Our machine tools are loaded by hand with flat steel bars, and we can't staff the night shift.
We need a mobile manipulator: a six-axis collaborative arm on a self-driving vehicle, which carries bars to a machine and loads them.

1. Volume: 100 a year.
2. Cost to build: 45,000 euros at most.
3. The arm carries 10 kg at its flange, gripper included, and reaches 1,418 mm. Other tools will follow, so the flange must be ISO 9409-1-50-4-M6.
4. The arm returns to a taught position within 0.1 mm.
5. Bars are set down from above, up to 900 mm ahead of the vehicle's front edge and 850 to 1,050 mm above the floor.
6. Bars are 12 mm wide, 25 mm high and 250 mm long, and weigh up to 0.6 kg. At least ten travel on board, and each is picked up singly.
7. The vehicle, arm aside, fits within 1,200 x 850 mm. The whole machine weighs no more than 300 kg, for our goods lift.
8. It drives at 0.8 m/s or more and crosses ramps of 4 degrees.
9. It works among people without fences, to ISO 10218-1, ISO/TS 15066 and ISO 3691-4. It must notice people on every side while driving, and contact anywhere on the arm.
10. No voltage above 60 V DC, so that our shift fitters may work on it.
11. It runs three hours on a charge and recharges with nobody present.
12. The arm withstands coolant splashes, to IP54.
13. A hand-held control for teaching works 3 m from the vehicle and has an emergency stop. There is a second stop on the vehicle.
14. A failed joint drive can be changed on site.

## Design

**Where the arm stands, and what keeps the vehicle down**

The set-down points decide the layout. With the gripper pointing down, its finger tips hang 340 mm below the wrist axis and 10 mm above the underside of the bar. A set-down at 1,050 mm thus puts that axis at 1,400 mm. The shoulder axis is at 855 mm. An upper arm of 710 mm and a forearm of 540 mm then reach √(1,250² − 545²) = 1,125 mm out. If the arm stood at mid-length, 544 mm of that would be lost over the vehicle's own nose and 581 mm would remain, against 900 asked. I stand it 411 mm ahead of the middle, which gives 992 mm. The tray gets the deck behind it.

The flange is 160 mm beyond the wrist axis and 150 mm to one side, so full reach is √(1,410² + 150²) = 1,418 mm.

The price is stability. The arm stands ahead of the front castors, which are at 350 mm. With 10 kg at full reach ahead, I estimate that the weight still holds the vehicle down with 360 N m about those castors. A stop by J2's brake adds about 185 N m. The 175 N m left are 118 N at the flange, and somebody leaning on the arm exceeds that. Ballast at the tail must make up for it, sized by tilt tests with the arm ahead, aside and over the tray; 43 kg are free below the lift's 300. It also lightens the front castors, so the controller keeps the arm from stretching out astern. Jacks would add margin, but also four drives, cost and a delay at every station. I leave them out and work on braked wheels. At long reach the controller therefore keeps J1 below 2.5 rad/s², and the tyres give a little under load, so a camera on the gripper finds a marker at each station.

**Ramps**

Two driven wheels at mid-length turn the vehicle on the spot. If they were fixed rigidly between front and rear castors, the foot of a 4° ramp would leave them 350 × tan 4° × 310/660 = 11.5 mm in the air. Each wheel therefore shares a rocker with a rear castor. The rocker swings 4.1° each way, which lets the wheel follow 15 mm. The pivot is 110 mm from the wheel and 200 mm from the castor, so the wheel takes 200/310 = 65 % of the rocker's load. The two tyres carry about 42 % of the weight, and more with ballast.

Each gear motor gives 23 N m on a 170 mm wheel, together 2 × 23/0.085 = 541 N. A loaded machine of 257 kg needs 176 N on the ramp, or 205 N if ballast brings it to 300 kg, plus rolling drag. At 680°/s the wheels run at 1.0 m/s. Braking down a ramp asks for a friction of 0.3 to 0.4, so coolant on a ramp is a real weakness. The tyres have a soft tread of 75 Shore A with two grooves, so that coolant under it is at most 4.3 mm from an edge; under a plain tread it would be 16. Braking tests in coolant must set the speed allowed on ramps; all that costs tyre life and time. If the friction stays below tan 4°/0.42 = 0.17, the machine slides at any speed, and ramps must be kept dry. That is still to be asked of the buyer.

**Six joints from one pattern**

Repeatability of 0.1 mm rules out ordinary planetary gears: 3 arc minutes of play is 1.2 mm at 1,418 mm. I use strain wave gears with frameless motors, in three sizes.

The payload alone loads J2 with 10 × 9.81 × 1.41 = 138 N m. With the links I estimate 292 N m on J2, 107 on J3, 27 on J4 and 19 on J5.

- J1 and J2: 3.6 N m × 160 × 0.7 = 403 N m from the motor; the gear is rated at 382, and the brake holds 4 × 160 = 640.
- J3: 2.4 × 100 × 0.7 = 168 N m; gear 137, brake 400.
- J4 to J6: 0.6 × 100 × 0.7 = 42 N m; gear 40, brake 60.

J4 is also tilted by about 80 N m at rest, and far more when J3 stops hard. It keeps the small motor and gear, but in a wider housing with J3's 50 x 80 x 13 crossed roller bearing.

In the large gear, six M10 screws hold the flexspline on its hub by friction, about 810 N m against a peak of 650. Two pins back them up. In the small gear friction holds only 62 N m against a peak of 82; the pins take the other 20, or 870 N each, and shear at about 5,600. Solid dowels beside a close centring pilot would need holes placed within hundredths of a millimetre. Slotted spring pins close by up to 0.96/π = 0.31 mm, so bought gear and drilled hub go together without reaming.

Contact has to be felt on every axis, so each output passes through a steel torque sensor with four spokes.

**One cable through the middle**

Amplifiers in the cabinet would send 15 motor wires, plus encoder and brake leads, through J1. I put a 48 V servo board on the back of each drive instead. A trunk of at most ten wires then serves all the joints, and their motors run straight from the battery's 48 V. It passes through a 15 mm bore in the large drives and is held on both sides of each joint, so that it twists over a long free length. Two stop channels run in it. One feeds the brake coils; the other holds a second switch in their return.

**Links and cabinet at 100 a year**

Each link is needed once per machine. Dies wouldn't pay at 100 pieces, and milling can't hollow a closed link. The foot and five links are A356, sand cast on cores and machined at their seats. The links' walls are 4 mm. At the upper arm's 105 mm waist the section modulus is about 31,000 mm³, so even J2's peak of 650 N m makes only 21 MPa, against a fatigue strength of about 60; castability and stiffness set the wall. Openings for assembly get printed nylon caps on foam gaskets. Housings are turned in 6061.

The vehicle is an 8 mm laser-cut chassis with a welded frame of 40 x 3 mm square tube. A 20 mm steel plate on the frame carries the arm. Panels are 1.5 mm folded sheet, and the skirts are 4 mm ABS bent hot over a form.

**Bars 11 mm apart**

The tray has twelve nests at 23 mm pitch. Open fingers stand 3 mm clear of their own bar and reach 14 mm from its middle; the next bar starts at 17 mm. At 20 mm pitch they would touch it. One pinion drives two racks: 1.3 N m/(2 × 9 mm) = 72 N per finger, perhaps 50 after friction. Two faces at a friction of 0.15 hold 15 N against the bar's 5.9 N. This gripper is for these bars only; the arm's 10 kg is for later tools.

**Bought parts, assembly and service**

I buy gears, motors, brakes, bearings, encoders, arm controller, battery, wheel motors, castors, scanners and tablet. The chassis and frame are welded first and take the rockers, skirts, battery and electrics. Arm plate and deck follow. The arm is then built outward from its foot, with each drive tested as a closed cartridge beforehand. Caps, pendant and panels close the machine.

To change a drive, the links beyond it come off and its plugs are pulled. For J1 the sheet cover behind the foot and the foot itself must be unbolted too, since that plug faces the deck. J4 is the awkward one: its eight output screws go in singly, past J3's cable guide.

**Against the brief**

The model below still lacks the ballast and a charging dock. No machine may be released before the ballast is in.

1. Volume: met by processes without costly tools.
2. Cost: not costed; quotes and a priced parts list must show the 45,000 euros before release. Sand castings, shared drive sizes, folded sheet and the absence of jacks serve it.
3. Payload and reach: met by calculation, 10 kg with the gripper's 1.6 kg included, and 1,418 mm. The flange follows the standard.
4. Repeatability: to be tested.
5. Set-down: met, 992 mm at the highest point with the arm straight; at 900 mm the elbow is still bent by about 40°.
6. Bars: met, twelve nests; the grip is to be tested.
7. Size: met, 1,088 x 731 mm over handles, stop buttons and switch knob. Mass: to be weighed with the ballast; the estimate of 250 kg, 257 with bars, leaves 43 kg for it.
8. Speed: met, 1.0 m/s. Ramps: travel and force suffice; grip on a wet ramp is to be tested.
9. People: missed until the ballast is sized and fitted, since 118 N at the flange can tip the machine while J2 brakes. Three scanners cover all sides and every axis senses torque. Conformity, stability and whether a light contact is felt everywhere are to be tested.
10. Voltage: not shown yet. 48 V nominal is below 60, but the peaks while charging and braking decide. The charger's end voltage and the brake chopper's threshold must be set to keep them under 60 V, and the peaks are to be tested.
11. Running time: to be tested. The arm's motors take about 336 W, its brakes and electronics 50 and the rest perhaps 130 W, so 80 % of 2.4 kWh lasts about 3.7 hours. Recharging with nobody present: missed so far. Contacts at the rear suit a dock, whose sprung pins, charger and guidance are still to be worked out.
12. Splashes: every turning seam has a lip seal and every cap a gasket; IP54 is to be tested. The gripper's finger slots are open, so a shaft seal keeps coolant from its motor. It runs on a collar of the pinion, as the key on the motor's shaft would cut its lip. The keyway runs on through that collar, so the glue that holds the pinion must also close the 0.2 mm over the key.
13. Control: met, with 5 m of cable on a reel. The vehicle has a stop on each side, the two wired in series; with one on the left alone, somebody on the right would have to reach for the pendant.
14. Drives: met by plugs and cartridges; the time is to be tested.

design.py (build123d, millimetres) builds the pieces and their assembly, and ends with product, the parts list, where each made piece names the folder of its shop programs. Its other words: bodies: what moves as one, the first standing still; joins: how the copies of a body hold; joints: a tree, each at 0 in the pose drawn; stops: copies that meet at the end of a range; couples: gears, screws, belts and cables; rolls: how it runs on the floor; order: each copy with the way it comes from, and how far; show: about six seconds of the product at work; along: threaded on before the wire is fixed; carries: the load of its use; yearly: how many are made in a year; spec: the ratings, loads, sizes and flows of such a product; drives: what moves each axis; tools: tool points with their payload; harnesses: wires and cables with their ends, holds and runs, cut to length. Part 1 of 5:

FILE: design.py
"""Mobile manipulator: a six-axis collaborative arm (10 kg, 1418 mm reach) on a differentially steered vehicle."""

import math
from bisect import bisect
from collections import defaultdict
from functools import cache
from itertools import accumulate
from typing import NamedTuple

from build123d import *


# ---------------------------------------------------------------- axes
SHOULDER_H, UPPER_L, FORE_L, WRIST_OFFSET, FLANGE_L = 245, 710, 540, 150, 160
ARM_X, DECK_Z, RISER_H = 411, 595, 15
POSE = {"J1": -2, "J2": -45, "J3": 2, "J4": 3, "J5": -3}  # from: upper arm upright, forearm level, flange down

# ---------------------------------------------------------------- links
# A link's skin flows through ellipses. Row: a point on the inside of the bend (x, y), one on the outside (x, y), the width.
WALL, CAP_WALL, SEAM = 4, 2.5, 1
J1_SEAM, J2_SEAM, J4_SEAM, J5_SEAM, J6_END = 127, 128, 156, 68, 149
ELBOW_END = 114
SKINS = {
    "shoulder": ((J1_SEAM, -78, J1_SEAM, 78, 156), (108, -78, 90, 78, 156), (96, -78, 22, 78, 156), (78, -78, -78, 78, 156),
                 (78, -96, -78, -22, 156), (78, -108, -78, -90, 156), (78, -J2_SEAM, -78, -J2_SEAM, 156)),
    "upper arm": ((78, -J2_SEAM - SEAM, -78, -J2_SEAM - SEAM, 156), (78, -136, -78, -178, 156), (78, -152, -78, -282, 158), (112, -153, 30, -282, 154),
                  (170, -156, 150, -274, 132), (300, -160, 300, -267, 112), (420, -161, 420, -265, 106), (550, -159, 565, -268, 117),
                  (610, -155, 680, -274, 132), (643, -153, 777, -274, 136), (643, -136, 777, -166, 134), (643, -J2_SEAM - SEAM, 777, -J2_SEAM - SEAM, 134)),
    "elbow": ((ELBOW_END, -59, ELBOW_END, 59, 118), (98, -61, 82, 62, 123), (86, -62, 24, 67, 132), (67, -65, -67, 67, 138),
              (67, -84, -67, -24, 136), (67, -102, -67, -84, 134), (67, -J2_SEAM, -67, -J2_SEAM, 134)),
    "forearm": ((J4_SEAM, -54, J4_SEAM, 54, 108), (210, -49, 210, 49, 98), (300, -45, 300, 45, 90), (400, -46, 420, 48, 95), (456, -49, 510, 56, 112),
                (482, -51, 598, 56, 118), (482, -62, 598, -28, 117), (482, -J5_SEAM, 598, -J5_SEAM, 116)),
    "wrist": ((J6_END, -46, J6_END, 46, 92), (105, -46, 100, 46, 92), (78, -46, 30, 47, 96), (58, -48, -58, 52, 116),
              (58, -66, -58, -32, 116), (58, J5_SEAM + SEAM - WRIST_OFFSET, -58, J5_SEAM + SEAM - WRIST_OFFSET, 116)),
}
# Cap: its link, two points of its joint face (x, y), its screws on that face (along, across).
CAPS = {
    "Shoulder": ("shoulder", (-78, -72), (72, 78), ((-65, -50), (-65, 50), (54, -55), (54, 55))),
    "Hub": ("upper arm", (116, -277), (-78, -234), ((-66, 0), (-27, -43), (-27, 43), (84, 0))),
    "Head": ("upper arm", (777, -224), (624, -271), ((12, -41), (12, 41), (-66, 0))),
    "Elbow": ("elbow", (-67, -62), (84, 62), ((-62, -44), (-62, 44), (20, -56), (20, 56), (80, 0))),
    "Forearm": ("forearm", (488, 53), (598, 8), ((-10, -36), (-10, 36), (47, 0))),
    "Wrist": ("wrist", (-54, 14), (62, 47), ((4, -31), (4, 31))),
}
GASKET_T, CAP_GAP, CAP_EDGE = 1, 0.6, 0.5  # closed-cell foam, squeezed by 40 %
CAP_SEAT, LUG_D, LUG_H, CAP_THREAD, FOOT_THREAD = 3, 11, 12, 8.5, 11
LIGHT_AT, LIGHT_R, LIGHT_T, LIGHT_W = (-32, 32), 47.5, 5.5, 10
FOOT_D, FOOT_H, FOOT_NECK, FOOT_STEP, FOOT_ROOM, FOOT_CIRCLE, FOOT_PAD = 190, 104, 143, 80, 126, 170, 14
OUTLET_X, OUTLET_Z, OUTLET_W, OUTLET_BORE, SOCKET_PITCH = 104, 36, 52, 30, 32
FOOT_RING_Z, J5_MOUNT, TOOL_FLANGE_T = 82, 48, 10
COLLAR_L, PILOT_H, SPOT, SPOKE_ROOM, SEAM_SEAL = 9, 2, 1.5, 1.5, (3, 4)
SEAT_D = 130  # at least: a drive's seat joins the link's wall all round, and shuts the link
BRIDGES = ((96, -228, 1), (UPPER_L - 84, -218, -1))  # tie bridges in the upper arm: x, y of their face, the way they point
FLANGE_D, FLANGE_CIRCLE, FLANGE_BORE, FLANGE_PIN = 63, 50, 31.5, 6  # ISO 9409-1-50-4-M6


# ---------------------------------------------------------------- joint drives; z = 0 is the mounting face, +z the output
class Rear(NamedTuple):
    """What lies behind the motor: shaft end, brake, encoder rings and board."""
    name: str
    ball: tuple  # bore, outside, width
    end_d: float
    flats: float
    bore: float
    sleeve: tuple  # outside, wall
    tail: tuple  # sealed bearing between sleeve and rotor shaft
    brake: tuple  # diameter, height, N m, W
    post_circle: float
    post_screw: int
    flat: float  # side cut away for the motor's socket
    board_d: float
    ring_d: float  # of both encoder rings
    track_r: float  # midway between their master and nonius tracks
    plug_r: float
    bundle: float
    washer_bore: float  # clear of the bearing's inner ring and of the brake's hub
    brake_angles: tuple = ()  # a strong brake has screws of its own, between the posts


class Size(NamedTuple):
    name: str
    rear: Rear
    frame: int  # strain wave gear: pitch circle in tenths of an inch
    ratio: int
    spline: tuple  # circular spline: outside, width, bolt circle, bolt
    outer_d: float
    circle: float
    bolt: int
    cup_l: float
    boss: tuple  # flexspline boss: outside, bore, bolt circle, thickness
    clamp: tuple  # on the boss: screw, thickness of the ring, spring pin, its length
    roller: tuple  # crossed roller bearing: bore, outside, width
    roller_z: float
    retainer_t: float
    hub_d: float
    seal_d: float
    sensor: tuple  # outside, bolt circle, thickness, width of a spoke
    stator: tuple  # outside, bore, stack, end winding, bare rim
    rotor_bore: float
    socket_r: float
    socket: tuple  # the motor's: depth, width, plug
    body_d: float
    flange_t: float
    plate_t: float
    seat_t: float  # of the link that carries the drive
    web_t: float  # of the link that it turns
    screws: tuple  # lengths: mounting, housing, retainer, flexspline, output
    shares: tuple = ()  # the sizes whose motor and gear, and whose output bearing and seal, it takes

    pitch_d = property(lambda j: j.frame * 2.54)
    spline_z = property(lambda j: j.flange_t + j.plate_t)
    gear_z = property(lambda j: j.spline_z + j.spline[1])
    boss_z = property(lambda j: j.gear_z + j.cup_l)
    roller_top = property(lambda j: j.roller_z + j.roller[2])
    front_z = property(lambda j: j.roller_top + j.retainer_t)
    out_z = property(lambda j: j.front_z + 1 + j.sensor[2])
    rim_d = property(lambda j: 2 * j.sensor[1] - j.sensor[0])
    front_ball_z = property(lambda j: j.spline_z - 3 - j.rear.ball[2])
    stack_z = property(lambda j: j.front_ball_z - 1 - j.stator[3] - j.stator[2])
    floor_z = property(lambda j: j.stack_z - j.stator[3] - 1)
    back_z = property(lambda j: j.floor_z - max(j.rear.ball[2] + 2.5, 8))
    brake_z = property(lambda j: j.back_z - j.rear.brake[1])
    board_z = property(lambda j: j.brake_z - POST_H)
    clamp_z = property(lambda j: j.boss_z - j.boss[3] - j.clamp[1])
    encoder_z = property(lambda j: j.board_z - BOARD_T - RING_GAP - RING_T)
    mouth_z = property(lambda j: j.encoder_z - BUSH_H)
    gauge_r = property(lambda j: j.rear.sleeve[0] / 2 + 5.5)


BIG = Rear("Large", (30, 42, 7), 28, 26, 21, (17, 1), (17, 23, 4), (74, 18, 4, 7), 65, 35, 33.5, 73, 34, 13.5, 27, 5.6, 37, (60, 300))
LITTLE = Rear("Small", (20, 27, 4), 19, 18, 12.5, (10, 0.6), (10, 15, 4), (52, 14, 0.6, 4), 43, 30, 17.5, 53, 29, 11.2, 19, 4, 24)
# Six screws of class 12.9 hold the flexsplines with 810, 390 and 62 N m by friction; two spring pins there and two dowels at the link take the peaks.
# The hub's pilot alone centres a flexspline: the pins give by what its holes are off, and still leave no play.
LARGE = Size("Large", BIG, 40, 160, (135, 17, 120, 6), 140, 120, 6, 28.6, (64, 32, 50, 8.5), (10, 4, 8, 40), (70, 100, 13), 62, 6, 76, 88, (108, 98, 10, 10),
             (100, 75, 25, 6, 2.5), 62, 37.5, (8.6, 20, "MR60"), 108, 9, 4, 12, 8, (90, 35, 16, 45, 16))
MEDIUM = Size("Medium", BIG, 32, 100, (110, 14, 100, 5), 115, 100, 5, 23.8, (52, 26, 38, 7), (8, 3, 6, 30), (50, 80, 13), 53, 6, 56, 68, (90, 80, 9, 8),
              (85, 63, 23, 5.5, 2.2), 51, 34, (6, 12.6, "MR30"), 90, 8, 4, 10, 8, (80, 30, 16, 40, 16))
SMALL = Size("Small", LITTLE, 20, 100, (70, 7.5, 62, 3), 75, 62, 3, 21.3, (32, 16, 23, 4.5), (4, 2, 4, 24), (30, 55, 10), 40, 5, 35, 45, (55, 49, 6, 5),
             (50, 35, 20, 4, 1.6), 26, 18, (4.6, 10.6, "Micro-Fit 1x3"), 55, 6, 3, 8, 7, (60, 20, 12, 25, 12))
# J4 is tilted by 80 N m at rest and 270 at J3's peak: its bearing takes 670, and its sensor's spokes bend at 140 MPa.
WIDE = SMALL._replace(name="Wide", outer_d=96, circle=88, bolt=4, roller=MEDIUM.roller, retainer_t=MEDIUM.retainer_t, hub_d=MEDIUM.hub_d, seal_d=MEDIUM.seal_d,
                      sensor=(80, 72, 8, 6), screws=(70, 20, 14, 30, 14), shares=("Small", "Medium"))
POST_H, BOARD_T, WAVE_GAP, LIP_H, GUIDE_T, NIP, SLEEVE_PLAY = 6, 1.6, 0.7, 3, 2, 0.3, 0.02
RING_GAP, RING_T, BUSH_H, BUSH_SEAT, GAUGE_SOCKET, RIM_PIN_L = 1.4, 2.5, 3.5, 2, (4.4, 8.4, 5), 12
BRAKE_SCREW, HUB_ROOM = 25, 1
SPRING_PINS = {4: (0.8, 0.75, 0.48), 6: (1.2, 1.3, 0.72), 8: (1.5, 1.8, 0.96)}  # ISO 8752, in drilled holes H12: wall, length of the taper, slot as fitted
MOTOR_PADS = (-29.5, 7.2, 3)  # of the large board: x, pitch, hole
TIE_H, TIE_PITCH = 27, 8  # both harnesses are tied this high over the board, and this far apart
CUP_ANGLES, CUP_PINS, RIM_PINS = (45, 90, 135, 225, 270, 315), (0, 180), (67.5, 247.5)
MOUNT_ANGLES, HOLD_ANGLES, POST_ANGLES = [a for a in range(0, 360, 30) if a % 90], (0, 90, 180, 270), (0, 120, 240)
J6_MOUNT = FLANGE_L - TOOL_FLANGE_T - SMALL.out_z


class Joint(NamedTuple):
    """A drive's mounting face, in the link that carries it (x: the way the harness turns behind it) and in the link that it turns."""
    size: Size
    carrier: str
    mount: Plane
    driven: str
    output: Plane
    travel: float
    speed: float


JOINTS = {
    "J1": Joint(LARGE, "foot", Plane((0, 0, FOOT_H), (-1, 0, 0), (0, 0, 1)), "shoulder", Plane((SHOULDER_H - FOOT_H, 0, 0), (0, 1, 0), (-1, 0, 0)).rotated((22.5, 0, 0)), 360, 120),
    "J2": Joint(LARGE, "shoulder", Plane((0, -J2_SEAM, 0), (1, 0, 0), (0, -1, 0)), "upper arm", Plane((0, -J2_SEAM, 0), (1, 0, 0), (0, -1, 0)), 360, 120),
    "J3": Joint(MEDIUM, "elbow", Plane((0, -J2_SEAM, 0), (1, 0, 0), (0, -1, 0)), "upper arm", Plane((UPPER_L, -J2_SEAM, 0), (-1, 0, 0), (0, -1, 0)), 540, 180),
    "J4": Joint(WIDE, "forearm", Plane((J4_SEAM, 0, 0), (0, 1, 0), (-1, 0, 0)), "elbow", Plane((J4_SEAM, 0, 0), (0, -1, 0), (-1, 0, 0)).rotated((22.5, 0, 0)), 380, 180),
    "J5": Joint(SMALL, "forearm", Plane((FORE_L, -J5_MOUNT, 0), (-1, 0, 0), (0, -1, 0)), "wrist", Plane((0, J5_MOUNT - WRIST_OFFSET, 0), (-1, 0, 0), (0, 1, 0)).rotated((0, 22.5, 0)), 360, 180),
    "J6": Joint(SMALL, "wrist", Plane((J6_MOUNT, 0, 0), (0, -1, 0), (1, 0, 0)), "tool", Plane((0, 0, FLANGE_L - J6_MOUNT), (1, 0, 0), (0, 0, -1)).rotated((0, 0, -22.5)), 450, 180),
}
# Where a link closes round the drive that turns it: its mouth along the drive's z, the bore there, and the web's radius.
MOUTHS = {"J1": (SHOULDER_H - FOOT_H - J1_SEAM, 146, 80), "J2": (SEAM, 146, 80), "J3": (SEAM, 121, 68), "J4": (J4_SEAM - ELBOW_END, 106, 66), "J5": (J5_SEAM + SEAM - J5_MOUNT, 81, 60)}
WRIST_BORE = 82

# ---------------------------------------------------------------- gripper; z = 0 is the tool flange's face
ADAPTER_H, BAR_T, LID_T, BODY_H, GUIDE_PLATE_T, GUARD_H = 40, 8, 8, 59, 5, 42
TOOL_X, TOOL_HALF, TOOL_CHAMFER, BAR_SIZE, ADAPTER_CIRCLE = (-50, 56), 46, 16, (34, 92), 24
LID_Z = -ADAPTER_H - BAR_T
BODY_Z = LID_Z - LID_T
RACK_Z = BODY_Z - BODY_H
NOTCH_X, NOTCH_Y, TOOL_FLOOR = 26, -26, RACK_Z + 14
LID_SCREWS = ((-43, -39), (-43, 39), (36, -37), (21, 39))
GUARD_SCREWS = ((-39, -35), (-39, 35), (36, -33), (36, 33))
PINION_TEETH, MODULE, RACK_X, RACK_W, RACK_T, STROKE, JAW_GAP = 18, 1, (-30, 34), 16, 7.9, 6, 6
PINION_BORE, PINION_W, RACK_R, KEYWAY = 6.05, 7, 2.5, (2, 4)  # keyway DIN 6885: width, depth from the axis
GRIP_SEAL = (10, 17, 3)  # runs on a collar of the pinion, as the shaft's key would cut its lip
# The tray holds bars 12 wide, 11 apart: the open fingers go down 3 clear of their bar and of the next, and grip 15 deep
FINGER_L, FINGER_T, FINGER_Y, FINGER_ARM = GUIDE_PLATE_T + GUARD_H + 18, 5, (-6.5, 19.5), 14
NECK_X, NECK_Y, NECK_H = (12, 31), (12, FINGER_Y[1]), GUIDE_PLATE_T + 0.3  # rack, neck and finger make a T-guide round the plate
FINGER_SCREWS, TERMINAL_AT, CAMERA_AT = [(x, sum(NECK_Y) / 2) for x in (16, 27)], (-30, -93), (12, -82)

# ---------------------------------------------------------------- vehicle
# Outline: half width, apex, radius of the bowed end, corner radius.
CABINET, SKIRT, BOW_FLAT = (345, 526, 480, 16), (324, 472, 720, 70), 20
PANEL_T, SIDE_HALF, SIDE_Z, END_Z, RETURN_W, DECK_T = 1.5, 365, 137, 103, 18, 10
SKIRT_T, SKIRT_Z, SKIRT_TOP, SKIRT_LOW, SKIRT_SLOPE, WHEEL_GAP, SKIRT_RETURN = 4, 17, 160, 96, (206, 307), 95, 32
INFILL, INFILL_AT = (112, 42, 2), (284, 106)
SCAN_SILL, SCAN_ANGLE, TRIM_X, TRIM_Z, TRIM_H, TRIM_T = 78, 16, 262, 20, 10, 4
TAIL_RISE = 2  # of the rear skirt's edge and trim, which come down 25 mm at the foot of a ramp and stay 2 clear
HANDLE_Z, HANDLE_BAR, HANDLE_GAP, HANDLE_X, HANDLE_END = 395, (25, 8), 12, 325, 5  # its inner end lies 5 degrees from the apex
CHASSIS_Z, CHASSIS_T, FRAME_X, FRAME_Y, TUBE, TUBE_WALL, ARM_PLATE_T, ARM_PLATE_X = 128, 8, 346, 300, 40, 3, 20, 170
FLOOR_Z, FRAME_TOP, FRAME_SIDE = CHASSIS_Z + CHASSIS_T, DECK_Z - DECK_T - ARM_PLATE_T, FRAME_Y + TUBE / 2
SILL, SILL_X, SKIRT_SCREWS, END_SCREWS = (25, 6), (100, 326), (125, 195), (200, 470)
BEARER_X, PLATE_SCREWS = -300, (195, 300)
DECK_SCREWS = ((BEARER_X, -230), (BEARER_X, 230), (200, -230), (200, 230), (440, -170), (440, 170))
TRAY_X, TRAY_W, TRAY_T, TRAY_SLOTS, TRAY_PITCH, TRAY_SLOT, TRAY_PINS = -139, 320, 8, 12, 23, (12.5, 270, 6), 148
DRUM_X, DRUM_R, DRUM_H, DRUM_SLOPE, DRUM_TIP, DUCT_X, DUCT_D = 250, 100, 93, 325, 15, 250, 60
DRUM_BLOCKS = ((DRUM_X + 30, -88.5), (DRUM_X + 30, 88.5))
WHEEL_D, WHEEL_W, WHEEL_Y, TREAD_T, GROOVE = 170, 35, 325, 7, 3
# Each swing arm is a rocker, with the drive wheel on one end and a rear castor on the other. The tyres carry 42 % of the weight
# and follow 15 mm of hollow or crest, the foot or top of a 5 degree ramp; braking down it at 0.5 m/s2 asks a friction of 0.4.
PIVOT, PIVOT_D, PIVOT_L, SWING_Y, SWING_T, PAD_T = (-110, 85), 16, 56, 262, 12, 8
GEARMOTOR_CIRCLE, GEARMOTOR_PILOT, HUB_CIRCLE = 72, 50, 38
# With 10 kg at full reach ahead, the weight holds 360 N m about the front castors; J2's rated torque adds 90 N m to its load,
# and its brake 185, as the rotor's inertia takes the rest. The controller keeps J1 under 2.5 rad/s2 there, which the tyres hold.
FRONT_CASTOR, REAR_CASTOR, CASTOR_D, CASTOR_TRAIL, CASTOR_H, CASTOR_PLATE, CASTOR_HOLES = (350, 250), (-310, 210), 75, 22, 103, 80, 60
# One scanner looks ahead; one in each rear corner looks astern and along its flank, so that the three fields close round the vehicle.
CORNER_SCANNER, SCANNER_D, SCANNER_H, SCANNER_HOLES, CORNER_SILL = (-356, 322, 40), 72, 62, (24, 40), 72
SCANNER_X, CHARGER_X, CHARGER_Z, CHARGER_W, FAN_AT, MAGNET_CIRCLE = 405, -425, (55, 95), 100, (185, 262), 138
BREAKER_AT, BREAKER, KNOB_D, SIDE_STOP_AT = (-150, 265), (80, 70, 76), 60, (280, 480)  # the breaker stands through the left panel, a stop button through each
RIB_ANGLE, BUMPER_ANGLE, BUMPER_SCREW, BUMPER_Z = 30, 18, 12, 41
LAMP_X, LAMP_Z, LAMP_PITCH, LAMP_PLATE, LAMP_SCREWS, BUTTON_AT = -158, 52, 22, (76, 66, 3), (60, 50), (-298, 175)
BATTERY_X, BATTERY, CONTROLLER_X, CONTROLLER = -310, (230, 440, 190), 160, (370, 410, 277)
BATTERY_SOCKETS, BATTERY_SOCKET_Z = (160, 25, -25), 150
SHELF_X, SHELF_HALF, SHELF_Z, SHELF_T, SHELF_FOOT = (-390, -90), 245, 345, 3, 26
RAIL_X, RAIL_HALF, RAIL_H = (-215, -262), 200, 125  # tie rails for power and for signals
CABLE_HOLES = ((-75, -66), (-75, 66), (-115, 0), (-200, -292), (-200, 292), (SCANNER_X, -72))
# Units on the shelf: x, y, then length, width and height
UNITS = {"Wheel driver": (((-150, -195), (-150, 195)), (80, 70, 38)),
         "Contactor": (((-150, 55), (-150, 120)), (56, 50, 58)), "Fuse block": (((-150, -35),), (70, 104, 36)),
         "Safety controller": (((-328, -150),), (84, 120, 58)), "Computer": (((-328, 10),), (90, 140, 52)), "Converter": (((-328, 165),), (70, 110, 40))}

# ---------------------------------------------------------------- pole and pendant; the pendant's x runs across, y up its back, z out of its back
POLE_X, POLE_D, POLE_WALL, POLE_TOP, POLE_FOOT, POLE_SOCKET = -430, 28, 2, 893, (58, 40), 18
HOOK_R, HOOK_W, HOOK_X, HOOK_BACK, HOOK_HEEL, TILT = 64, 34, 14, -44, 32, 14
SHOE, SHOE_Y, HOLDER_PITCH, HOLDER_PIN = (52, 16, 18), HOOK_HEEL / math.cos(math.radians(TILT)), 18, (8, 20)  # the pendant stands on two pins and lifts off
LEAD_D, LEAD_AT, CLIP_Z, CLIP_R, REEL, REEL_Z = 6.5, (-454, 37), 790, 19.5, (170, 56), 470  # its lead runs down behind the pole to a reel
TABLET, CRADLE, VESA = (276, 170, 10), (250, 152, 6), 100  # VESA 100
PENDANT_SCREWS, GRIP_SCREWS, SHOE_SCREWS = ((-80, 55), (-80, 95), (80, 55), (80, 95)), ((-116, 25), (-116, 125)), ((-20, 41), (20, 41))

PITCH = {3: 0.5, 4: 0.7, 5: 0.8, 6: 1, 8: 1.25, 10: 1.5}
CLEAR = {3: 3.4, 4: 4.5, 5: 5.5, 6: 6.6, 8: 9, 10: 11}
HEAD = {3: 5.5, 4: 7, 5: 8.5, 6: 10, 8: 13, 10: 16}
SINK = {3: 6.5, 4: 7.5, 5: 9, 6: 10.5}
UP, DOWN = (Align.CENTER, Align.CENTER, Align.MIN), (Align.CENTER, Align.CENTER, Align.MAX)


# ================================================================ sketches and features used throughout
def sin(angle):
    return math.sin(math.radians(angle))


def cos(angle):
    return math.cos(math.radians(angle))


def outline(*corners, plane=Plane.XY):
    """A face through corners (x, y) or (x, y, radius)."""
    if sum(a[0] * b[1] - a[1] * b[0] for a, b in zip(corners, corners[1:] + corners[:1])) < 0:
        corners = corners[::-1]
    face = Face(Wire.make_polygon([c[:2] for c in corners]))
    for x, y, *radius in corners:
        if radius:
            face = face.fillet_2d(radius[0], [face.vertices().sort_by_distance((x, y, 0))[0]])
    return plane * face


def turned(*corners):
    """The half section of a round piece through corners (diameter, z) or (diameter, z, chamfer)."""
    points, plain = [], [Vector(c[0] / 2, c[1]) for c in corners]
    for k, corner in enumerate(corners):
        sides = (plain[k - 1], plain[(k + 1) % len(plain)])
        points += [plain[k] + (p - plain[k]).normalized() * corner[2] for p in sides] if len(corner) > 2 else [plain[k]]
    return outline(*[(p.X, p.Y) for p in points], plane=Plane.XZ)


def ring(bore, outside, z0, z1):
    return turned((bore, z0), (outside, z0), (outside, z1), (bore, z1))


def block(x, y, z, mode=Mode.ADD, radius=0):
    """A box between two x, two y and two z, with its upright edges rounded."""
    corners = [(x[i], y[k], radius)[:3 if radius else 2] for i, k in ((0, 0), (1, 0), (1, 1), (0, 1))]
    extrude(outline(*corners, plane=Plane.XY.offset(z[0])), z[1] - z[0], mode=mode)


def on(points, z=0.0, flip=False):
    """Places on a level face; flip: on one that looks down."""
    return [Location((x, y, z), (180 * flip, 0, 0)) for x, y in points]


def circle(diameter, angles, start=0):
    angles = [start + 360 * k / angles for k in range(angles)] if isinstance(angles, int) else angles
    return [(diameter / 2 * cos(a), diameter / 2 * sin(a)) for a in angles]


def grid(across, along, x=0, y=0):
    return [(x + i * across / 2, y + k * along / 2) for i in (-1, 1)[:2 if across else 1] for k in (-1, 1)[:2 if along else 1]]


def facing(point, way):
    return Plane(point, z_dir=way).location


def cut_round(places, *corners):
    tool = Solid.revolve(turned(*corners), 360, Axis.Z)
    add([place * tool for place in places], mode=Mode.SUBTRACT, clean=False)


def drill(places, diameter, depth, above=0):
    cut_round(places, (0, above), (diameter, above), (diameter, -depth), (0, -depth))


def counterbore(places, size, depth, sunk):
    cut_round(places, (0, 0), (SINK[size], 0), (SINK[size], -sunk), (CLEAR[size], -sunk), (CLEAR[size], -depth), (0, -depth))


def blind(places, diameter, depth):
    cut_round(places, (0, 0), (diameter, 0), (diameter, -depth), (0, -depth - 0.3 * diameter))


def tap(places, size, depth):
    """Blind threads, each with its core hole running on."""
    core, end = round(size - PITCH[size] + 0.01, 1), depth + 1.6 * PITCH[size]
    cut_round(places, (0, 0), (size, 0), (size, -depth), (core, -depth), (core, -end), (0, -end - 0.3 * core))


def course(start, heading, legs, left=0.0):
    """Edges along straights (a length) and bends (radius, angle to the left), shifted to the left."""
    at, edges = Vector(start) + Vector(-sin(heading), cos(heading)) * left, []
    for leg in legs:
        if isinstance(leg, tuple):
            radius = math.copysign(leg[0], leg[1]) - left
            centre = at + Vector(-sin(heading), cos(heading)) * radius
            middle, end = (centre + Vector(sin(heading + a), -cos(heading + a)) * radius for a in (leg[1] / 2, leg[1]))
            edges.append(Edge.make_three_point_arc(at, middle, end))
            heading += leg[1]
        else:
            end = at + Vector(cos(heading), sin(heading)) * leg
            edges.append(Edge.make_line(at, end))
        at = end
    return edges


class Strip(NamedTuple):
    """The section of a bent sheet or bar: the metal lies to the left of its course."""
    start: tuple
    heading: float
    legs: tuple
    thickness: float

    def face(self, plane=Plane.XY):
        right, left = course(*self[:3]), course(*self)
        ends = [Edge.make_line(right[k] @ t, left[k] @ t) for k, t in ((0, 0), (-1, 1))]
        face = Face(Wire(right + left + ends))
        return plane * (face if face.normal_at().Z > 0 else -face)


def bow(shape, grow=0.0):
    """An end of the vehicle's outline: the x at which the straight side ends, and the legs from the right side round to the left."""
    half, apex, big, small = (v + grow for v in shape)
    angle = math.degrees(math.asin((half - small) / math.hypot(big - small, BOW_FLAT)) - math.atan2(BOW_FLAT, big - small))
    x = apex - big + (big - small) * cos(angle) - BOW_FLAT * sin(angle)
    return x, ((small, 90 - angle), BOW_FLAT, (big, 2 * angle), BOW_FLAT, (small, 90 - angle))


def oval(shape, grow=0.0):
    x, legs = bow(shape, grow)
    return Face(Wire(course((-x, -shape[0] - grow), 0, (2 * x, *legs) * 2)))


# ================================================================ standard parts
@cache
def make_screw(kind, size, length):
    """ISO 4762 cap, ISO 7380 button and ISO 10642 countersunk screws."""
    head = {"ISO4762": ((size, 0), (HEAD[size], 0), (HEAD[size], size), (0, size)),
            "ISO7380": ((size, 0), (1.85 * size, 0), (1.75 * size, 0.2 * size), (0.9 * size, 0.55 * size), (0, 0.55 * size)),
            "ISO10642": ((size, -0.62 * size), (2.24 * size, 0), (0, 0))}[kind]
    with BuildPart() as screw:
        revolve(turned((0, -length), (size, -length), *head), Axis.Z)
        with BuildSketch(Plane.XY.offset(head[-1][1])):
            RegularPolygon((0.4 if kind == "ISO4762" else 0.31) * size, 6, major_radius=False)
        extrude(amount=-0.4 * size, mode=Mode.SUBTRACT)
    return screw.part


@cache
def make_ring(bore, outside, height):
    """Bearing rings, spacers, washers and pins."""
    with BuildPart() as part:
        revolve(ring(bore, outside, 0, height), Axis.Z)
    return part.part


@cache
def make_spring_pin(size, length):
    """As fitted; its slot faces -y."""
    wall, taper, slot = SPRING_PINS[size]
    with BuildPart() as pin:
        revolve(turned((size - 2 * wall, 0), (size - wall, 0), (size, taper), (size, length - taper), (size - wall, length), (size - 2 * wall, length)), Axis.Z)
        block((-slot / 2, slot / 2), (-size, 0), (0, length), Mode.SUBTRACT)
    return pin.part


@cache
def make_race(sizes, outer):
    (bore, outside, width), play = sizes, 0.1 * outer
    face, parting = outside if outer else bore, bore + (0.5 if width >= 10 else 0.32) * (outside - bore) + 2 * play
    low, high = 0.3 * width - play, 0.7 * width + play
    with BuildPart() as race:
        revolve(turned((face, 0), (parting, 0), (parting, low), (parting + 1.6, low), (parting + 1.6, high), (parting, high), (parting, width), (face, width)), Axis.Z)
    return race.part


@cache
def make_seal(bore, outside, width):
    with BuildPart() as seal:
        revolve(turned((outside, 0), (outside, width), (bore + 1.5, width), (bore, 1), (bore, 0.4), (bore + 1.4, 0.4), (bore + 2.6, width - 1.2), (outside - 2, width - 1.2), (outside - 2, 0)), Axis.Z)
    return seal.part


@cache
def make_grommet(bore, hole, panel):
    lip_d = hole + max(1.5, hole / 8)
    with BuildPart() as grommet:
        revolve(turned((bore, 2), (lip_d, 2), (lip_d, 0), (hole, 0), (hole, -panel), (lip_d, -panel), (lip_d, -panel - 2), (bore, -panel - 2)), Axis.Z)
    return grommet.part


@cache
def make_clinch_nut():
    with BuildPart() as nut:
        revolve(turned((6, -0.9), (8.7, -0.9), (8.7, 0), (11, 0), (11, 4), (6, 4)), Axis.Z)
    return nut.part


# ================================================================ joint drives
def shaft_section(rear, z, play=0.0):
    """A rotor shaft's end, with its two driving flats."""
    radius, flat = rear.end_d / 2 + play, rear.flats / 2 + play
    disc = Face(Wire.make_circle(radius)).intersect(Face.make_rect(2 * flat, 3 * radius))
    return Plane.XY.offset(z) * disc.faces()[0]


@cache
def make_motor_housing(j):
    stator_d, ball_d, seat_z = j.stator[0] + 0.05, j.rear.ball[1] + 0.02, j.floor_z - j.rear.ball[2] - WAVE_GAP
    room_d, bore = j.stator[0] - 2 * j.stator[4], max(ball_d - 4, j.rear.washer_bore)
    with BuildPart() as housing:
        revolve(turned((bore, j.back_z), (j.body_d - 0.4, j.back_z, 0.5), (j.body_d - 0.4, -j.seat_t - 1), (j.body_d - 0.12, -j.seat_t), (j.body_d - 0.12, 0),
                       (j.outer_d, 0, 0.3), (j.outer_d, j.flange_t, 0.3), (stator_d, j.flange_t, 0.5), (stator_d, j.stack_z), (room_d, j.stack_z),
                       (room_d, j.floor_z), (ball_d, j.floor_z, 0.4), (ball_d, seat_z), (bore, seat_z)), Axis.Z)
        block((-j.body_d, 0.5 - j.socket_r), (-j.body_d, j.body_d), (j.back_z, j.floor_z + 0.5), Mode.SUBTRACT)  # window for the motor's socket
        drill(on(circle(j.circle, MOUNT_ANGLES), j.flange_t), CLEAR[j.bolt], j.flange_t)
        counterbore(on(circle(j.spline[2], HOLD_ANGLES), 0, True), j.spline[3], j.flange_t, j.spline[3] + 0.3)
        drill(on(circle(j.rear.post_circle, POST_ANGLES + j.rear.brake_angles), j.back_z, True), 3, j.floor_z - j.back_z)
    return housing.part


@cache
def make_bearing_plate(j):
    """Carries the front rotor bearing and centres the circular spline, within 0.025 of the wave generator."""
    ball_d, seat_d, top = j.rear.ball[1] + 0.02, j.spline[0] + 0.01, j.spline_z + LIP_H
    with BuildPart() as plate:
        revolve(turned((ball_d, j.front_ball_z, 0.4), (j.stator[0], j.front_ball_z, 0.5), (j.stator[0], j.flange_t), (j.outer_d, j.flange_t, 0.3), (j.outer_d, top, 0.5),
                       (seat_d, top, 0.4), (seat_d, j.spline_z), (j.pitch_d + 3, j.spline_z), (j.pitch_d + 3, j.spline_z - 1), (ball_d - 4, j.spline_z - 1),
                       (ball_d - 4, j.spline_z - 3), (ball_d, j.spline_z - 3)), Axis.Z)
        drill(on(circle(j.circle, MOUNT_ANGLES), j.spline_z), CLEAR[j.bolt], j.plate_t, LIP_H)
        drill(on(circle(j.spline[2], HOLD_ANGLES), j.spline_z), CLEAR[j.spline[3]], j.plate_t)
    return plate.part


@cache
def make_gear_housing(j):
    seat_d, room_d, top = j.spline[0] + 0.01, j.pitch_d + 3, j.roller_top - 1 - NIP
    step_z = j.boss_z - HUB_ROOM if j.hub_d > room_d else j.boss_z
    with BuildPart() as housing:
        revolve(turned((seat_d, j.gear_z - LIP_H, 0.4), (j.outer_d, j.gear_z - LIP_H, 0.3), (j.outer_d, top, 0.5), (j.roller[1], top, 0.4), (j.roller[1], j.roller_z),
                       (j.roller[1] - 6, j.roller_z), (j.roller[1] - 6, step_z), (room_d, step_z), (room_d, j.gear_z), (seat_d, j.gear_z)), Axis.Z)
        drill(on(circle(j.circle, MOUNT_ANGLES), top), CLEAR[j.bolt], top - j.gear_z + LIP_H)
        tap(on(circle(j.circle, HOLD_ANGLES), top), j.bolt, 1.5 * j.bolt + 4.5)
        tap(on(circle(j.spline[2], HOLD_ANGLES), j.gear_z, True), j.spline[3], 1.5 * j.spline[3] + 4.5)
    return housing.part


@cache
def make_retainer(j):
    """Clamps the crossed roller bearing's outer ring and carries the output seal."""
    low = j.roller_top - 1
    with BuildPart() as retainer:
        revolve(turned((j.roller[1] + 0.05, low), (j.outer_d, low, 0.3), (j.outer_d, j.front_z, 1), (j.hub_d + 2, j.front_z), (j.hub_d + 2, j.front_z - 1),
                       (j.seal_d, j.front_z - 1), (j.seal_d, j.roller_top, 0.4), (j.roller[1] + 0.05, j.roller_top)), Axis.Z)
        drill(on(circle(j.circle, 12), j.front_z), CLEAR[j.bolt], j.front_z - low)
    return retainer.part


@cache
def make_output_hub(j):
    """Bears on the sensor, face to face; its shoulder is finished to the measured inner ring, which it nips by 0.01."""
    bore, top, pilot_d, seat_d = j.rear.bore, j.roller_top - PILOT_H, j.boss[1] - 0.01, j.roller[0] + 0.01
    with BuildPart() as hub:
        revolve(turned((bore, j.boss_z - 3), (pilot_d, j.boss_z - 3, 0.4), (pilot_d, j.boss_z), (j.hub_d, j.boss_z), (j.hub_d, j.roller_z),
                       (seat_d, j.roller_z), (seat_d, top, 0.4), (bore, top, 0.4)), Axis.Z)
        drill(on(circle(j.boss[2], CUP_ANGLES), top), CLEAR[j.clamp[0]], top - j.boss_z)
        drill(on(circle(j.boss[2], CUP_PINS), top), j.clamp[2], top - j.boss_z)
    return hub.part


def sensor_windows(j):
    """Four arcs that leave four spokes between hub and rim."""
    radius, width = (j.rim_d + j.hub_d) / 4, (j.rim_d - j.hub_d) / 2 - 0.6
    half = 45 - math.degrees((width + j.sensor[3]) / 2 / radius)
    legs = ((radius + width / 2, 2 * half), (width / 2, 180), (radius - width / 2, -2 * half), (width / 2, 180))
    return [Face(Wire(course(circle(2 * radius + width, [a - half])[0], a - half + 90, legs))) for a in (45, 135, 225, 315)]


@cache
def make_torque_sensor(j):
    """A ring on four spokes as deep as itself, stiff against tilting; its hub holds the crossed roller bearing's inner ring and runs in the seal."""
    bore, pilot_d, low, back = j.rear.sleeve[0], j.roller[0] - 0.04, j.roller_top - PILOT_H, j.front_z + 1
    with BuildPart() as sensor:
        revolve(turned((bore, low), (pilot_d, low, 0.3), (pilot_d, j.roller_top), (j.hub_d, j.roller_top, 0.3), (j.hub_d, back), (j.sensor[0] - 0.07, back, 0.3),
                       (j.sensor[0] - 0.07, j.out_z, 0.4), (bore, j.out_z, 0.4)), Axis.Z)
        extrude([Plane.XY.offset(back) * window for window in sensor_windows(j)], j.sensor[2], dir=(0, 0, 1), mode=Mode.SUBTRACT)
        drill(on(circle(j.boss[2], CUP_ANGLES), j.out_z), j.clamp[0], j.out_z - low)
        drill(on(circle(j.boss[2], CUP_PINS), j.out_z), j.clamp[2], j.out_z - low)
        drill(on(circle(j.sensor[1], 8), j.out_z), j.bolt, j.sensor[2])
        drill(on(circle(j.sensor[1], RIM_PINS), j.out_z), j.bolt - 0.02, j.sensor[2])
    return sensor.part


@cache
def make_rotor_shaft(j, stock=0.0):
    """stock: left on the bearing journals, which are ground to k5."""
    rear, end_z = j.rear, j.brake_z - 2.5
    journal_d, neck_d, seat_d, top = rear.ball[0] + 0.01 + 2 * stock, rear.ball[0] + 2, j.rotor_bore - 0.04, j.stack_z + j.stator[2]
    tail_d, tail_z = rear.tail[1] + 0.02, end_z + rear.tail[2]
    with BuildPart() as shaft:
        revolve(turned((rear.bore, tail_z), (tail_d, tail_z), (tail_d, end_z, 0.3), (rear.end_d, end_z, 0.3),
                       (rear.end_d, j.back_z), (journal_d, j.back_z, 0.2), (journal_d, j.floor_z), (neck_d, j.floor_z),
                       (neck_d, j.stack_z - 2), (j.rotor_bore + 2, j.stack_z - 2), (j.rotor_bore + 2, j.stack_z), (seat_d, j.stack_z), (seat_d, top, 0.5), (neck_d, top),
                       (neck_d, j.front_ball_z), (journal_d, j.front_ball_z), (journal_d, j.spline_z + 0.3, 0.2), (rear.end_d, j.spline_z + 0.3),
                       (rear.end_d, j.gear_z, 0.3), (rear.bore, j.gear_z)), Axis.Z)
        for side in (-1, 1):
            for z in ((end_z, j.back_z), (j.spline_z + 0.3, j.gear_z)):
                block(sorted((side * rear.flats / 2, side * rear.end_d)), (-rear.end_d, rear.end_d), z, Mode.SUBTRACT)
    return shaft.part


@cache
def make_clamp_ring(j):
    """Hardened, to bear the heads of the flexspline's screws."""
    with BuildPart() as clamp:
        Cylinder((j.boss[2] + HEAD[j.clamp[0]]) / 2 + 1, j.clamp[1], align=UP)
        Hole(j.rear.bore / 2)
        with Locations(*circle(j.boss[2], CUP_ANGLES)):
            Hole(CLEAR[j.clamp[0]] / 2)
    return clamp.part


@cache
def make_cable_sleeve(j, stock=0.0):
    """Turns with the output, and runs in the tail bearing: shields the harness and carries the output encoder's ring. stock: left for grinding."""
    outside, bore = j.rear.sleeve[0] - SLEEVE_PLAY + 2 * stock, j.rear.sleeve[0] - 2 * j.rear.sleeve[1]
    low, top = j.encoder_z - BUSH_SEAT, j.out_z + BUSH_SEAT
    with BuildPart() as sleeve:
        revolve(turned((bore, low, 0.2), (outside, low), (outside, top), (bore, top, 0.2)), Axis.Z)
    return sleeve.part


@cache
def make_sleeve_bush(rear):
    """A flared mouth on each end of the sleeve keeps the wires off its edge."""
    seat, bore = rear.sleeve[0] - SLEEVE_PLAY - 0.07, rear.sleeve[0] - 2 * rear.sleeve[1] - 0.2
    with BuildPart() as bush:
        revolve(turned((seat, 0, 0.3), (rear.sleeve[0] + 3, 0), (rear.sleeve[0] + 3, BUSH_H, 0.3), (bore + 2.4, BUSH_H), (bore + 0.6, BUSH_H - 0.5),
                       (bore, BUSH_H - 1.1), (bore, BUSH_SEAT), (seat, BUSH_SEAT)), Axis.Z)
    return bush.part


def tie_x(rear):
    return rear.plug_r / 2 + 2.5


@cache
def make_cable_guide(rear):
    """An arch over the board, with a finger for the tie of each harness."""
    foot_x, foot_y = circle(rear.post_circle, [60])[0]
    leg_x, leg_y, bar_x, top = foot_x - 5.5, foot_y + 1, tie_x(rear) - 4, TIE_H - rear.bundle / 2 - 0.2
    outer = ((bar_x + 1.5, 11), (leg_x + 2, 14.5), (leg_x + 2, leg_y + 2), (leg_x - 2, leg_y + 2), (leg_x - 2, 13), (bar_x - 1.5, 9))
    with BuildPart() as guide:
        extrude(outline(*outer, *[(x, -y) for x, y in outer[::-1]], plane=Plane.XY.offset(top - 4)), 4)
        for side in (-1, 1):
            block((leg_x - 2, leg_x + 2), (side * leg_y - 2, side * leg_y + 2), (0, top - 4))
            with Locations((foot_x, side * foot_y)):
                Cylinder(3.5, GUIDE_T, align=UP)
            block((leg_x, foot_x), (side * leg_y - 2, side * leg_y + 2), (0, GUIDE_T))
        for y in (0, TIE_PITCH):
            block((bar_x, tie_x(rear) + 2.5), (y - 1.5, y + 1.5), (top - 2.4, top))
        drill(on(grid(0, 2 * foot_y, foot_x), GUIDE_T), CLEAR[3], GUIDE_T)
    return guide.part


@cache
def make_joint_board(rear):
    with BuildPart() as board:
        Cylinder(rear.board_d / 2, BOARD_T, align=UP)
        block((-rear.board_d, -rear.flat), (-rear.board_d, rear.board_d), (0, BOARD_T), Mode.SUBTRACT)
        Hole(rear.sleeve[0] / 2 + 0.75)
        with PolarLocations(rear.post_circle / 2, 3):
            Hole(1.6)
        if rear is BIG:
            with Locations((MOTOR_PADS[0], 0)), GridLocations(0, MOTOR_PADS[1], 1, 3):
                Hole(MOTOR_PADS[2] / 2)
    return board.part


@cache
def make_stator(j):
    """Laminated stack with potted windings and a socket for the three phases."""
    outside, bore, stack, winding, rim = j.stator
    coil_d = outside - 2 * rim - 2
    with BuildPart() as stator:
        revolve(turned((bore + 1, -winding, 1), (coil_d, -winding, 1), (coil_d, 0), (outside, 0), (outside, stack), (coil_d, stack), (coil_d, stack + winding, 1),
                       (bore + 1, stack + winding, 1), (bore + 1, stack), (bore, stack), (bore, 0), (bore + 1, 0)), Axis.Z)
        block((-j.socket_r - j.socket[0], -j.socket_r), (-j.socket[1] / 2, j.socket[1] / 2), (j.back_z - j.stack_z - 2, -winding - 0.7), radius=2.2)
        block((-j.socket_r - 4, -j.socket_r), (-5, 5), (-winding - 0.7, -1))
    return stator.part


def make_rotor(j):
    return make_ring(j.rotor_bore, j.stator[1] - 1.2, j.stator[2])


@cache
def make_circular_spline(j):
    with BuildPart() as spline:
        revolve(turned((j.pitch_d + 0.2, 0), (j.spline[0], 0, 0.6), (*j.spline[:2], 0.6), (j.pitch_d + 0.2, j.spline[1])), Axis.Z)
        with PolarLocations(j.spline[2] / 2, 12):
            Hole(CLEAR[j.spline[3]] / 2)
    return spline.part


@cache
def make_flexspline(j):
    outside, wall, top = j.pitch_d - 0.6, j.frame / 40, j.spline[1] + j.cup_l
    with BuildPart() as cup:
        revolve(turned((outside, 0), (outside, top - 0.6, 3 * wall), (j.boss[0], top - 0.6), (j.boss[0], top), (j.boss[1], top, 0.4), (j.boss[1], top - j.boss[3]),
                       (j.boss[0], top - j.boss[3]), (j.boss[0], top - 0.6 - wall), (outside - 2 * wall, top - 0.6 - wall, 2.5 * wall), (outside - 2 * wall, 0)), Axis.Z)
        drill(on(circle(j.boss[2], CUP_ANGLES), top), CLEAR[j.clamp[0]], j.boss[3])
        drill(on(circle(j.boss[2], CUP_PINS), top), j.clamp[2] + 0.02, j.boss[3])
    return cup.part


@cache
def make_wave_generator(j):
    outside, height = j.pitch_d - 0.9 - j.frame / 20, j.spline[1] - 0.3
    with BuildPart() as cam:
        Cylinder(outside / 2, height, align=UP)
        revolve(ring(0.8 * outside, 0.93 * outside, height * 0.6, height), Axis.Z, mode=Mode.SUBTRACT)  # between the races of its flexible bearing
        extrude(shaft_section(j.rear, 0, 0.01), height, mode=Mode.SUBTRACT)
    return cam.part


@cache
def make_brake_body(rear):
    """Coil, springs, armature and pressure plate; the mounting face is on top."""
    outside, height = rear.brake[:2]
    with BuildPart() as brake:
        revolve(turned((rear.end_d + 5, 0), (outside, 0), (outside, height, 0.5), (rear.end_d + 5, height), (rear.end_d + 5, 4.2), (1.8 * rear.flat + 1, 4.2),
                       (1.8 * rear.flat + 1, 1.8), (rear.end_d + 5, 1.8)), Axis.Z)
        block((-outside, -rear.flat), (-outside, outside), (0, height), Mode.SUBTRACT)
        drill(on(circle(rear.post_circle, POST_ANGLES + rear.brake_angles), height), CLEAR[3], height)
    return brake.part


@cache
def make_brake_disc(rear):
    with BuildPart() as disc:
        Cylinder(rear.end_d / 2 + 2, rear.brake[1], align=UP)
        revolve(ring(0, 1.8 * rear.flat, 2, 4), Axis.Z)
        extrude(shaft_section(rear, 0, 0.02), rear.brake[1], mode=Mode.SUBTRACT)
    return disc.part


@cache
def make_motor_encoder(rear):
    """A steel cap on the rotor shaft's end; its two magnetic tracks face the board's underside."""
    with BuildPart() as encoder:
        revolve(turned((rear.bore, 0), (rear.end_d + 4, 0), (rear.end_d + 4, -0.8), (rear.ring_d, -0.8), (rear.ring_d, RING_GAP - POST_H), (rear.bore, RING_GAP - POST_H)), Axis.Z)
        extrude(shaft_section(rear, -2.6, 0.02), 2.6, mode=Mode.SUBTRACT)
    return encoder.part


def make_output_encoder(rear):
    """Faces the board's other side, three pole widths from the motor's ring, where that ring's field has died away."""
    return make_ring(rear.sleeve[0], rear.ring_d, RING_T)


def make_seam_seal(j):
    return make_seal(j.outer_d, j.outer_d + 2 * SEAM_SEAL[0], SEAM_SEAL[1])


def make_wave_washer(rear):
    """Drawn flat, at its fitted height."""
    return make_ring(rear.washer_bore, rear.ball[1] - 0.3, WAVE_GAP)


@cache
def make_gauge_bridge(j):
    """Strain gauges along both edges of each spoke, wired so that tilting cancels, and their amplifiers with a socket on the hub."""
    with BuildPart() as bridge:
        Cylinder(j.hub_d / 2 - 1, 1, align=UP)
        with PolarLocations(j.rim_d / 4, 4):
            Box(j.rim_d / 2 - 2, j.bolt, 0.4, align=UP)
        Hole(j.rear.sleeve[0] / 2 + 2)
        with Locations((j.gauge_r, 0, 0)):
            Box(*GAUGE_SOCKET, align=UP)
    return bridge.part


# ================================================================ the arm's castings and caps
def mix(a, b, t):
    return tuple(u + (v - u) * t for u, v in zip(a, b))


@cache
def skin(link, wall=0.0):
    """The smooth outer body of a link, or with a wall the room inside it, which runs out past both mouths."""
    rows = SKINS[link]
    for _ in range(6):
        rows = [rows[0], *(mix(a, b, t) for a, b in zip(rows, rows[1:]) for t in (0.25, 0.75)), rows[-1]]
    heading = [math.atan2(r[2] - r[0], abs(r[3] - r[1])) for r in rows]
    run = [0, *accumulate(math.dist(a[:4], b[:4]) + 110 * abs(p - q) for a, b, p, q in zip(rows, rows[1:], heading, heading[1:]))]
    count, sections = max(18, round(run[-1] / 42)), []
    for k in range(count + 1):
        s = run[-1] * k / count
        i = min(bisect(run, s), len(rows) - 1)
        a, b = rows[i - 1], rows[i]
        row = mix(a, b, (s - run[i - 1]) / (run[i] - run[i - 1]))
        inner, outer = Vector(row[:2]), Vector(row[2:4])
        across, edges = outer - inner, []
        for point, way, side in ((inner, Vector(b[:2]) - Vector(a[:2]), 1), (outer, Vector(b[2:4]) - Vector(a[2:4]), -1)):
            normal = way.normalized().cross(Vector(0, 0, 1))
            past = way.normalized() * 0.5 * bool(wall) * ((k == count) - (k == 0))
            edges.append(point + normal * math.copysign(1, normal.dot(across)) * side * wall + past)
        across = edges[1] - edges[0]
        plane = Plane((edges[0] + edges[1]) / 2, -across, across.cross(Vector(0, 0, 1)))
        half_a, half_b, corner = across.length / 2, row[4] / 2 - wall, math.sqrt(0.5)
        poles = [plane.from_local_coords((u * half_a, v * half_b)) for u, v in ((1, 0), (1, 1), (0, 1), (-1, 1), (-1, 0), (-1, -1), (0, -1), (1, -1), (1, 0))]
        sections.append(Wire([Edge.make_bezier(*poles[q:q + 3], weights=[1, corner, 1]) for q in (0, 2, 4, 6)]))
    return Solid.make_loft(sections)


def cap_plane(cap):
    """A cap's joint face; z points out of the link."""
    a, b = (Vector(p) for p in CAPS[cap][1:3])
    return Plane((a + b) / 2, b - a, Vector(0, 0, 1).cross(b - a))


def beyond(cap, lift=0.0):
    """All that lies on the cap's side of its joint face."""
    return cap_plane(cap).location * Solid.make_box(280, 200, 120, Plane((-140, -100, lift)))


def cap_screws(cap, lift=0.0):
    return [cap_plane(cap).location * place for place in on(CAPS[cap][3], lift)]

def caps_of(link):
    return [cap for cap in CAPS if CAPS[cap][0] == link]


def hollow(link):
    """The room in a link; under the two shallow caps the opening stands square, so that the wall doesn't end in a feather edge."""
    room = skin(link, WALL)
    if link in ("forearm", "wrist"):
        plane = cap_plane(link.capitalize())
        opening = room.intersect(plane.offset(-2) * Face.make_rect(280, 200)).faces()[0]
        room = room.fuse(Solid.extrude(opening.translate(plane.z_dir * -1), plane.z_dir * 5.5))
    return room


def web_island():
    """The middle of the shoulder's web stands up into its cap."""
    return outline((40, -32, 6), (81, -32, 6), (81, 32, 6), (40, 32, 6))


def fillings(link, stock=0.0):
    """What is cast inside a link: seats, collars, webs, lugs and tie bridges."""
    spun = lambda plane, face: plane.location * Solid.revolve(face, 360, Axis.Z)
    solids = []
    for name, joint in JOINTS.items():
        j = joint.size
        if joint.carrier == link:
            front = stock if name in ("J5", "J6") else 3
            solids.append(spun(joint.mount, ring(j.body_d - 2 * stock, max(j.outer_d + 25, SEAT_D), -j.seat_t, front)))
        if joint.driven == link:
            mouth, bore, radius = MOUTHS[name]
            solids.append(spun(joint.output, ring(bore - 2 - 2 * stock, 2 * radius, mouth - 3, mouth + COLLAR_L)))
            web = spun(joint.output, ring(j.rim_d - 6, 2 * radius, j.out_z - PILOT_H, j.out_z + j.web_t + SPOT))
            if name == "J1":  # clear of the J2 drive and of the cap
                web = web.intersect(Solid.make_box(100, 117, 200, Plane((0, -57, -100)))).solids()[0]
            if name == "J5":  # clear of the J6 drive
                web = web.intersect(Solid.make_box(134, 100, 200, Plane((-100, -100, -100)))).solids()[0]
            solids.append(web)
    if link == "wrist":
        solids.append(spun(JOINTS["J6"].mount, ring(WRIST_BORE - 2 - 2 * stock, 100, J6_END - J6_MOUNT - COLLAR_L, J6_END - J6_MOUNT + 3)))
    if link == "upper arm":
        solids += [Solid.make_box(36, 6, 8, Plane((x - 18 - way * 8, y, -4))) for x, y, way in BRIDGES]
    for cap in caps_of(link):
        for u, v in CAPS[cap][3]:
            lug = Face(Wire(course((24, LUG_D / 2), 180, (24, (LUG_D / 2, 180)) * 2)))
            solids.append(cap_plane(cap).location * Location((u, v, 4), math.degrees(math.atan2(2 * v, u))) * Solid.extrude(lug, (0, 0, -LUG_H - 4)))
    return solids


def bores(link):
    """The machined seats of a link: a place on each mouth with z pointing out, and (diameter, depth) of each step."""
    found = []
    for name, joint in JOINTS.items():
        j = joint.size
        if joint.carrier == link:
            sunk = {"J5": J5_SEAM - J5_MOUNT, "J6": J6_END - J6_MOUNT}.get(name, 0)
            steps = [(WRIST_BORE, 5), (WRIST_BORE - 2, COLLAR_L + 1)] * (name == "J6") + [(j.outer_d + 3, sunk)] * bool(sunk)
            found.append((joint.mount.offset(sunk).location, steps + [(j.body_d, sunk + j.seat_t + 0.5)]))
        if joint.driven == link:
            mouth, bore, _ = MOUTHS[name]
            found.append((joint.output.offset(mouth).location * Rot(180, 0, 0), [(bore, 5), (bore - 2, COLLAR_L + 1), (j.sensor[0] + 0.05, j.out_z - mouth), (j.rim_d, j.out_z - mouth + SPOKE_ROOM)]))
    return found


def rim_pins(joint):
    """Where the sensor's dowels enter the link's web."""
    return [joint.output.location * place for place in on(circle(joint.size.sensor[1], RIM_PINS), joint.size.out_z, True)]


@cache
def make_link(link):
    """A hollow casting: the skin less its room and its caps, then bored, drilled and tapped. The core's fillets are left sharp."""
    room = hollow(link)
    for filling in fillings(link, 2):
        room = room.cut(filling)
    with BuildPart() as casting:
        add(skin(link))
        add(room, mode=Mode.SUBTRACT, clean=False)
        for cap in caps_of(link):
            opening = beyond(cap).cut(cap_plane(cap).location * Solid.extrude(web_island(), (0, 0, 17))) if cap == "Shoulder" else beyond(cap)
            add(opening, mode=Mode.SUBTRACT, clean=False)
        for place, steps in bores(link):
            for diameter, depth in steps:
                drill([place], diameter, depth, 1)
        for joint in JOINTS.values():
            j = joint.size
            if joint.carrier == link:
                drill([joint.mount.location * Rot(0, 0, -60) * p for p in on(circle(j.circle, MOUNT_ANGLES))], j.bolt, j.seat_t)
            if joint.driven == link:
                places = [joint.output.location * p for p in on(circle(j.sensor[1], 8), j.out_z + j.web_t + 90)]
                counterbore(places, j.bolt, 90 + j.web_t, 90)
                drill(rim_pins(joint), j.bolt + 0.02, j.web_t + SPOT)
        for cap in caps_of(link):
            tap(cap_screws(cap), 4, CAP_THREAD)
    return max(casting.solids(), key=lambda solid: solid.volume)


def light_section(inside, outside, z):
    x, y = LIGHT_AT
    return Strip((x, y + outside), 180, ((outside, 90),), outside - inside).face(Plane.XY.offset(z))


@cache
def cap_rim(cap, inset):
    """Points round a cap's edge, in its joint face."""
    plane = cap_plane(cap).offset(CAP_GAP + CAP_EDGE)
    rim = plane.to_local_coords(skin(CAPS[cap][0]).intersect(plane * Face.make_rect(280, 200)).faces()[0]).outer_wire()
    spots = [(rim @ (k / 48), (rim % (k / 48)).cross(Vector(0, 0, 1))) for k in range(48)]
    return [Vector(tuple(p - n * math.copysign(inset, n.dot(p)))[:2]) for p, n in spots]


def arcs_through(points):
    return Wire([Edge.make_three_point_arc(*(points + points[:1])[k:k + 3]) for k in range(0, len(points), 2)])


@cache
def make_cap(cap):
    link = CAPS[cap][0]
    bosses = [place * Solid.make_cylinder(6.5, 60) for place in cap_screws(cap, -1)]
    with BuildPart() as shell:
        add(skin(link))
        add(beyond(cap, CAP_GAP), mode=Mode.INTERSECT, clean=False)
        add(skin(link, CAP_WALL).intersect(beyond(cap, -0.5)).solids()[0].cut(*bosses), mode=Mode.SUBTRACT, clean=False)
        cut_round(cap_screws(cap, CAP_SEAT), (0, 60), (8.5, 60), (8.5, 0), (CLEAR[4], 0), (CLEAR[4], -CAP_SEAT), (0, -CAP_SEAT))
        if cap == "Wrist":  # so shallow that it would end in a feather edge
            add(cap_plane(cap).location * Solid.extrude(Face(arcs_through(cap_rim(cap, 0.3))), (0, 0, 40)), mode=Mode.INTERSECT, clean=False)
        if cap == "Shoulder":
            x, y = LIGHT_AT
            block((-100, x + 0.1), (y - 0.1, 100), (-LIGHT_W / 2 - 0.1, LIGHT_W / 2 + 0.1), Mode.SUBTRACT)
    return shell.part


@cache
def make_gasket(cap):
    """Follows the joint face just inside the skin, with an eye at each screw."""
    loops = [arcs_through(cap_rim(cap, inset)) for inset in (0.6, 6.6)]
    with BuildPart() as gasket:
        with BuildSketch():
            add(Face(loops[0], loops[1:]))
            for u, v in CAPS[cap][3]:
                edge = min(cap_rim(cap, 0), key=lambda p: math.hypot(p.X - u, (p.Y - v) * (1 if v else 9)))
                reach = Vector(edge.X - u, edge.Y - v)
                with Locations(Location((u, v), math.degrees(math.atan2(reach.Y, reach.X))) * Pos(reach.length / 2, 0)):
                    SlotCenterToCenter(reach.length, LUG_D)
            add(Face(loops[0]), mode=Mode.INTERSECT)
            with Locations(*CAPS[cap][3]):
                Circle(CLEAR[4] / 2, mode=Mode.SUBTRACT)
        extrude(amount=GASKET_T)
    return gasket.part


@cache
def make_light_guide():
    with BuildPart() as guide:
        extrude(light_section(LIGHT_R - LIGHT_T, LIGHT_R, -LIGHT_W / 2), LIGHT_W)
    return guide.part


@cache
def make_light_strip():
    with BuildPart() as strip:
        extrude(light_section(LIGHT_R - LIGHT_T - 2, LIGHT_R - LIGHT_T - 0.05, -4), 8)
        with Locations(Location(LIGHT_AT, 135) * Pos(LIGHT_R - LIGHT_T - 4.5, 0)):
            Box(7, 10, 5)
    return strip.part


def foot_body(stock=0.0):
    """The flared foot with the box for its cable outlet."""
    neck, base = FOOT_NECK / 2 + stock, FOOT_D / 2
    with BuildPart() as foot:
        with BuildSketch(Plane.XZ):
            with BuildLine():
                Polyline((74, FOOT_STEP), (neck, FOOT_STEP), (neck, FOOT_H + stock), (0, FOOT_H + stock), (0, -stock), (base, -stock), (base, 24))
                RadiusArc((base, 24), (74, FOOT_STEP), 86)
            make_face()
        revolve(axis=Axis.Z)
        with BuildSketch(Plane.XZ):
            with Locations((19 - OUTLET_X, OUTLET_Z)):
                Rectangle(44, OUTLET_W)
        extrude(amount=OUTLET_W / 2, both=True, taper=2)
    return foot.part


def foot_room(stock=0.0, past=0.0):
    bore, top = LARGE.body_d - 2 * stock, FOOT_H - LARGE.seat_t
    return turned((0, -past), (FOOT_ROOM, -past), (FOOT_ROOM, top - 16), (bore, top - 4), (bore, FOOT_H + past), (0, FOOT_H + past))


OUTLET = Plane((-OUTLET_X, 0, OUTLET_Z), (0, 1, 0), (-1, 0, 0)).location


@cache
def make_foot():
    with BuildPart() as foot:
        add(foot_body())
        revolve(foot_room(2), Axis.Z, mode=Mode.SUBTRACT)
        drill(on([(0, 0)], FOOT_H), LARGE.body_d, 22)
        block((-150, -OUTLET_X), (-50, 50), (0, FOOT_H), Mode.SUBTRACT)
        drill([OUTLET], OUTLET_BORE, 50)
        tap([OUTLET * p for p in on(grid(SOCKET_PITCH, SOCKET_PITCH))], 3, 8)
        tap([JOINTS["J1"].mount.location * Rot(0, 0, -60) * p for p in on(circle(LARGE.circle, MOUNT_ANGLES))], LARGE.bolt, FOOT_THREAD)
        cut_round(on(circle(FOOT_CIRCLE, 4, 45), FOOT_PAD), (0, 70), (16, 70), (16, 0), (CLEAR[8], 0), (CLEAR[8], -FOOT_PAD), (0, -FOOT_PAD))
        blind(on(circle(FOOT_CIRCLE, 2, 90), 0, True), 8.1, 10)
    return foot.part
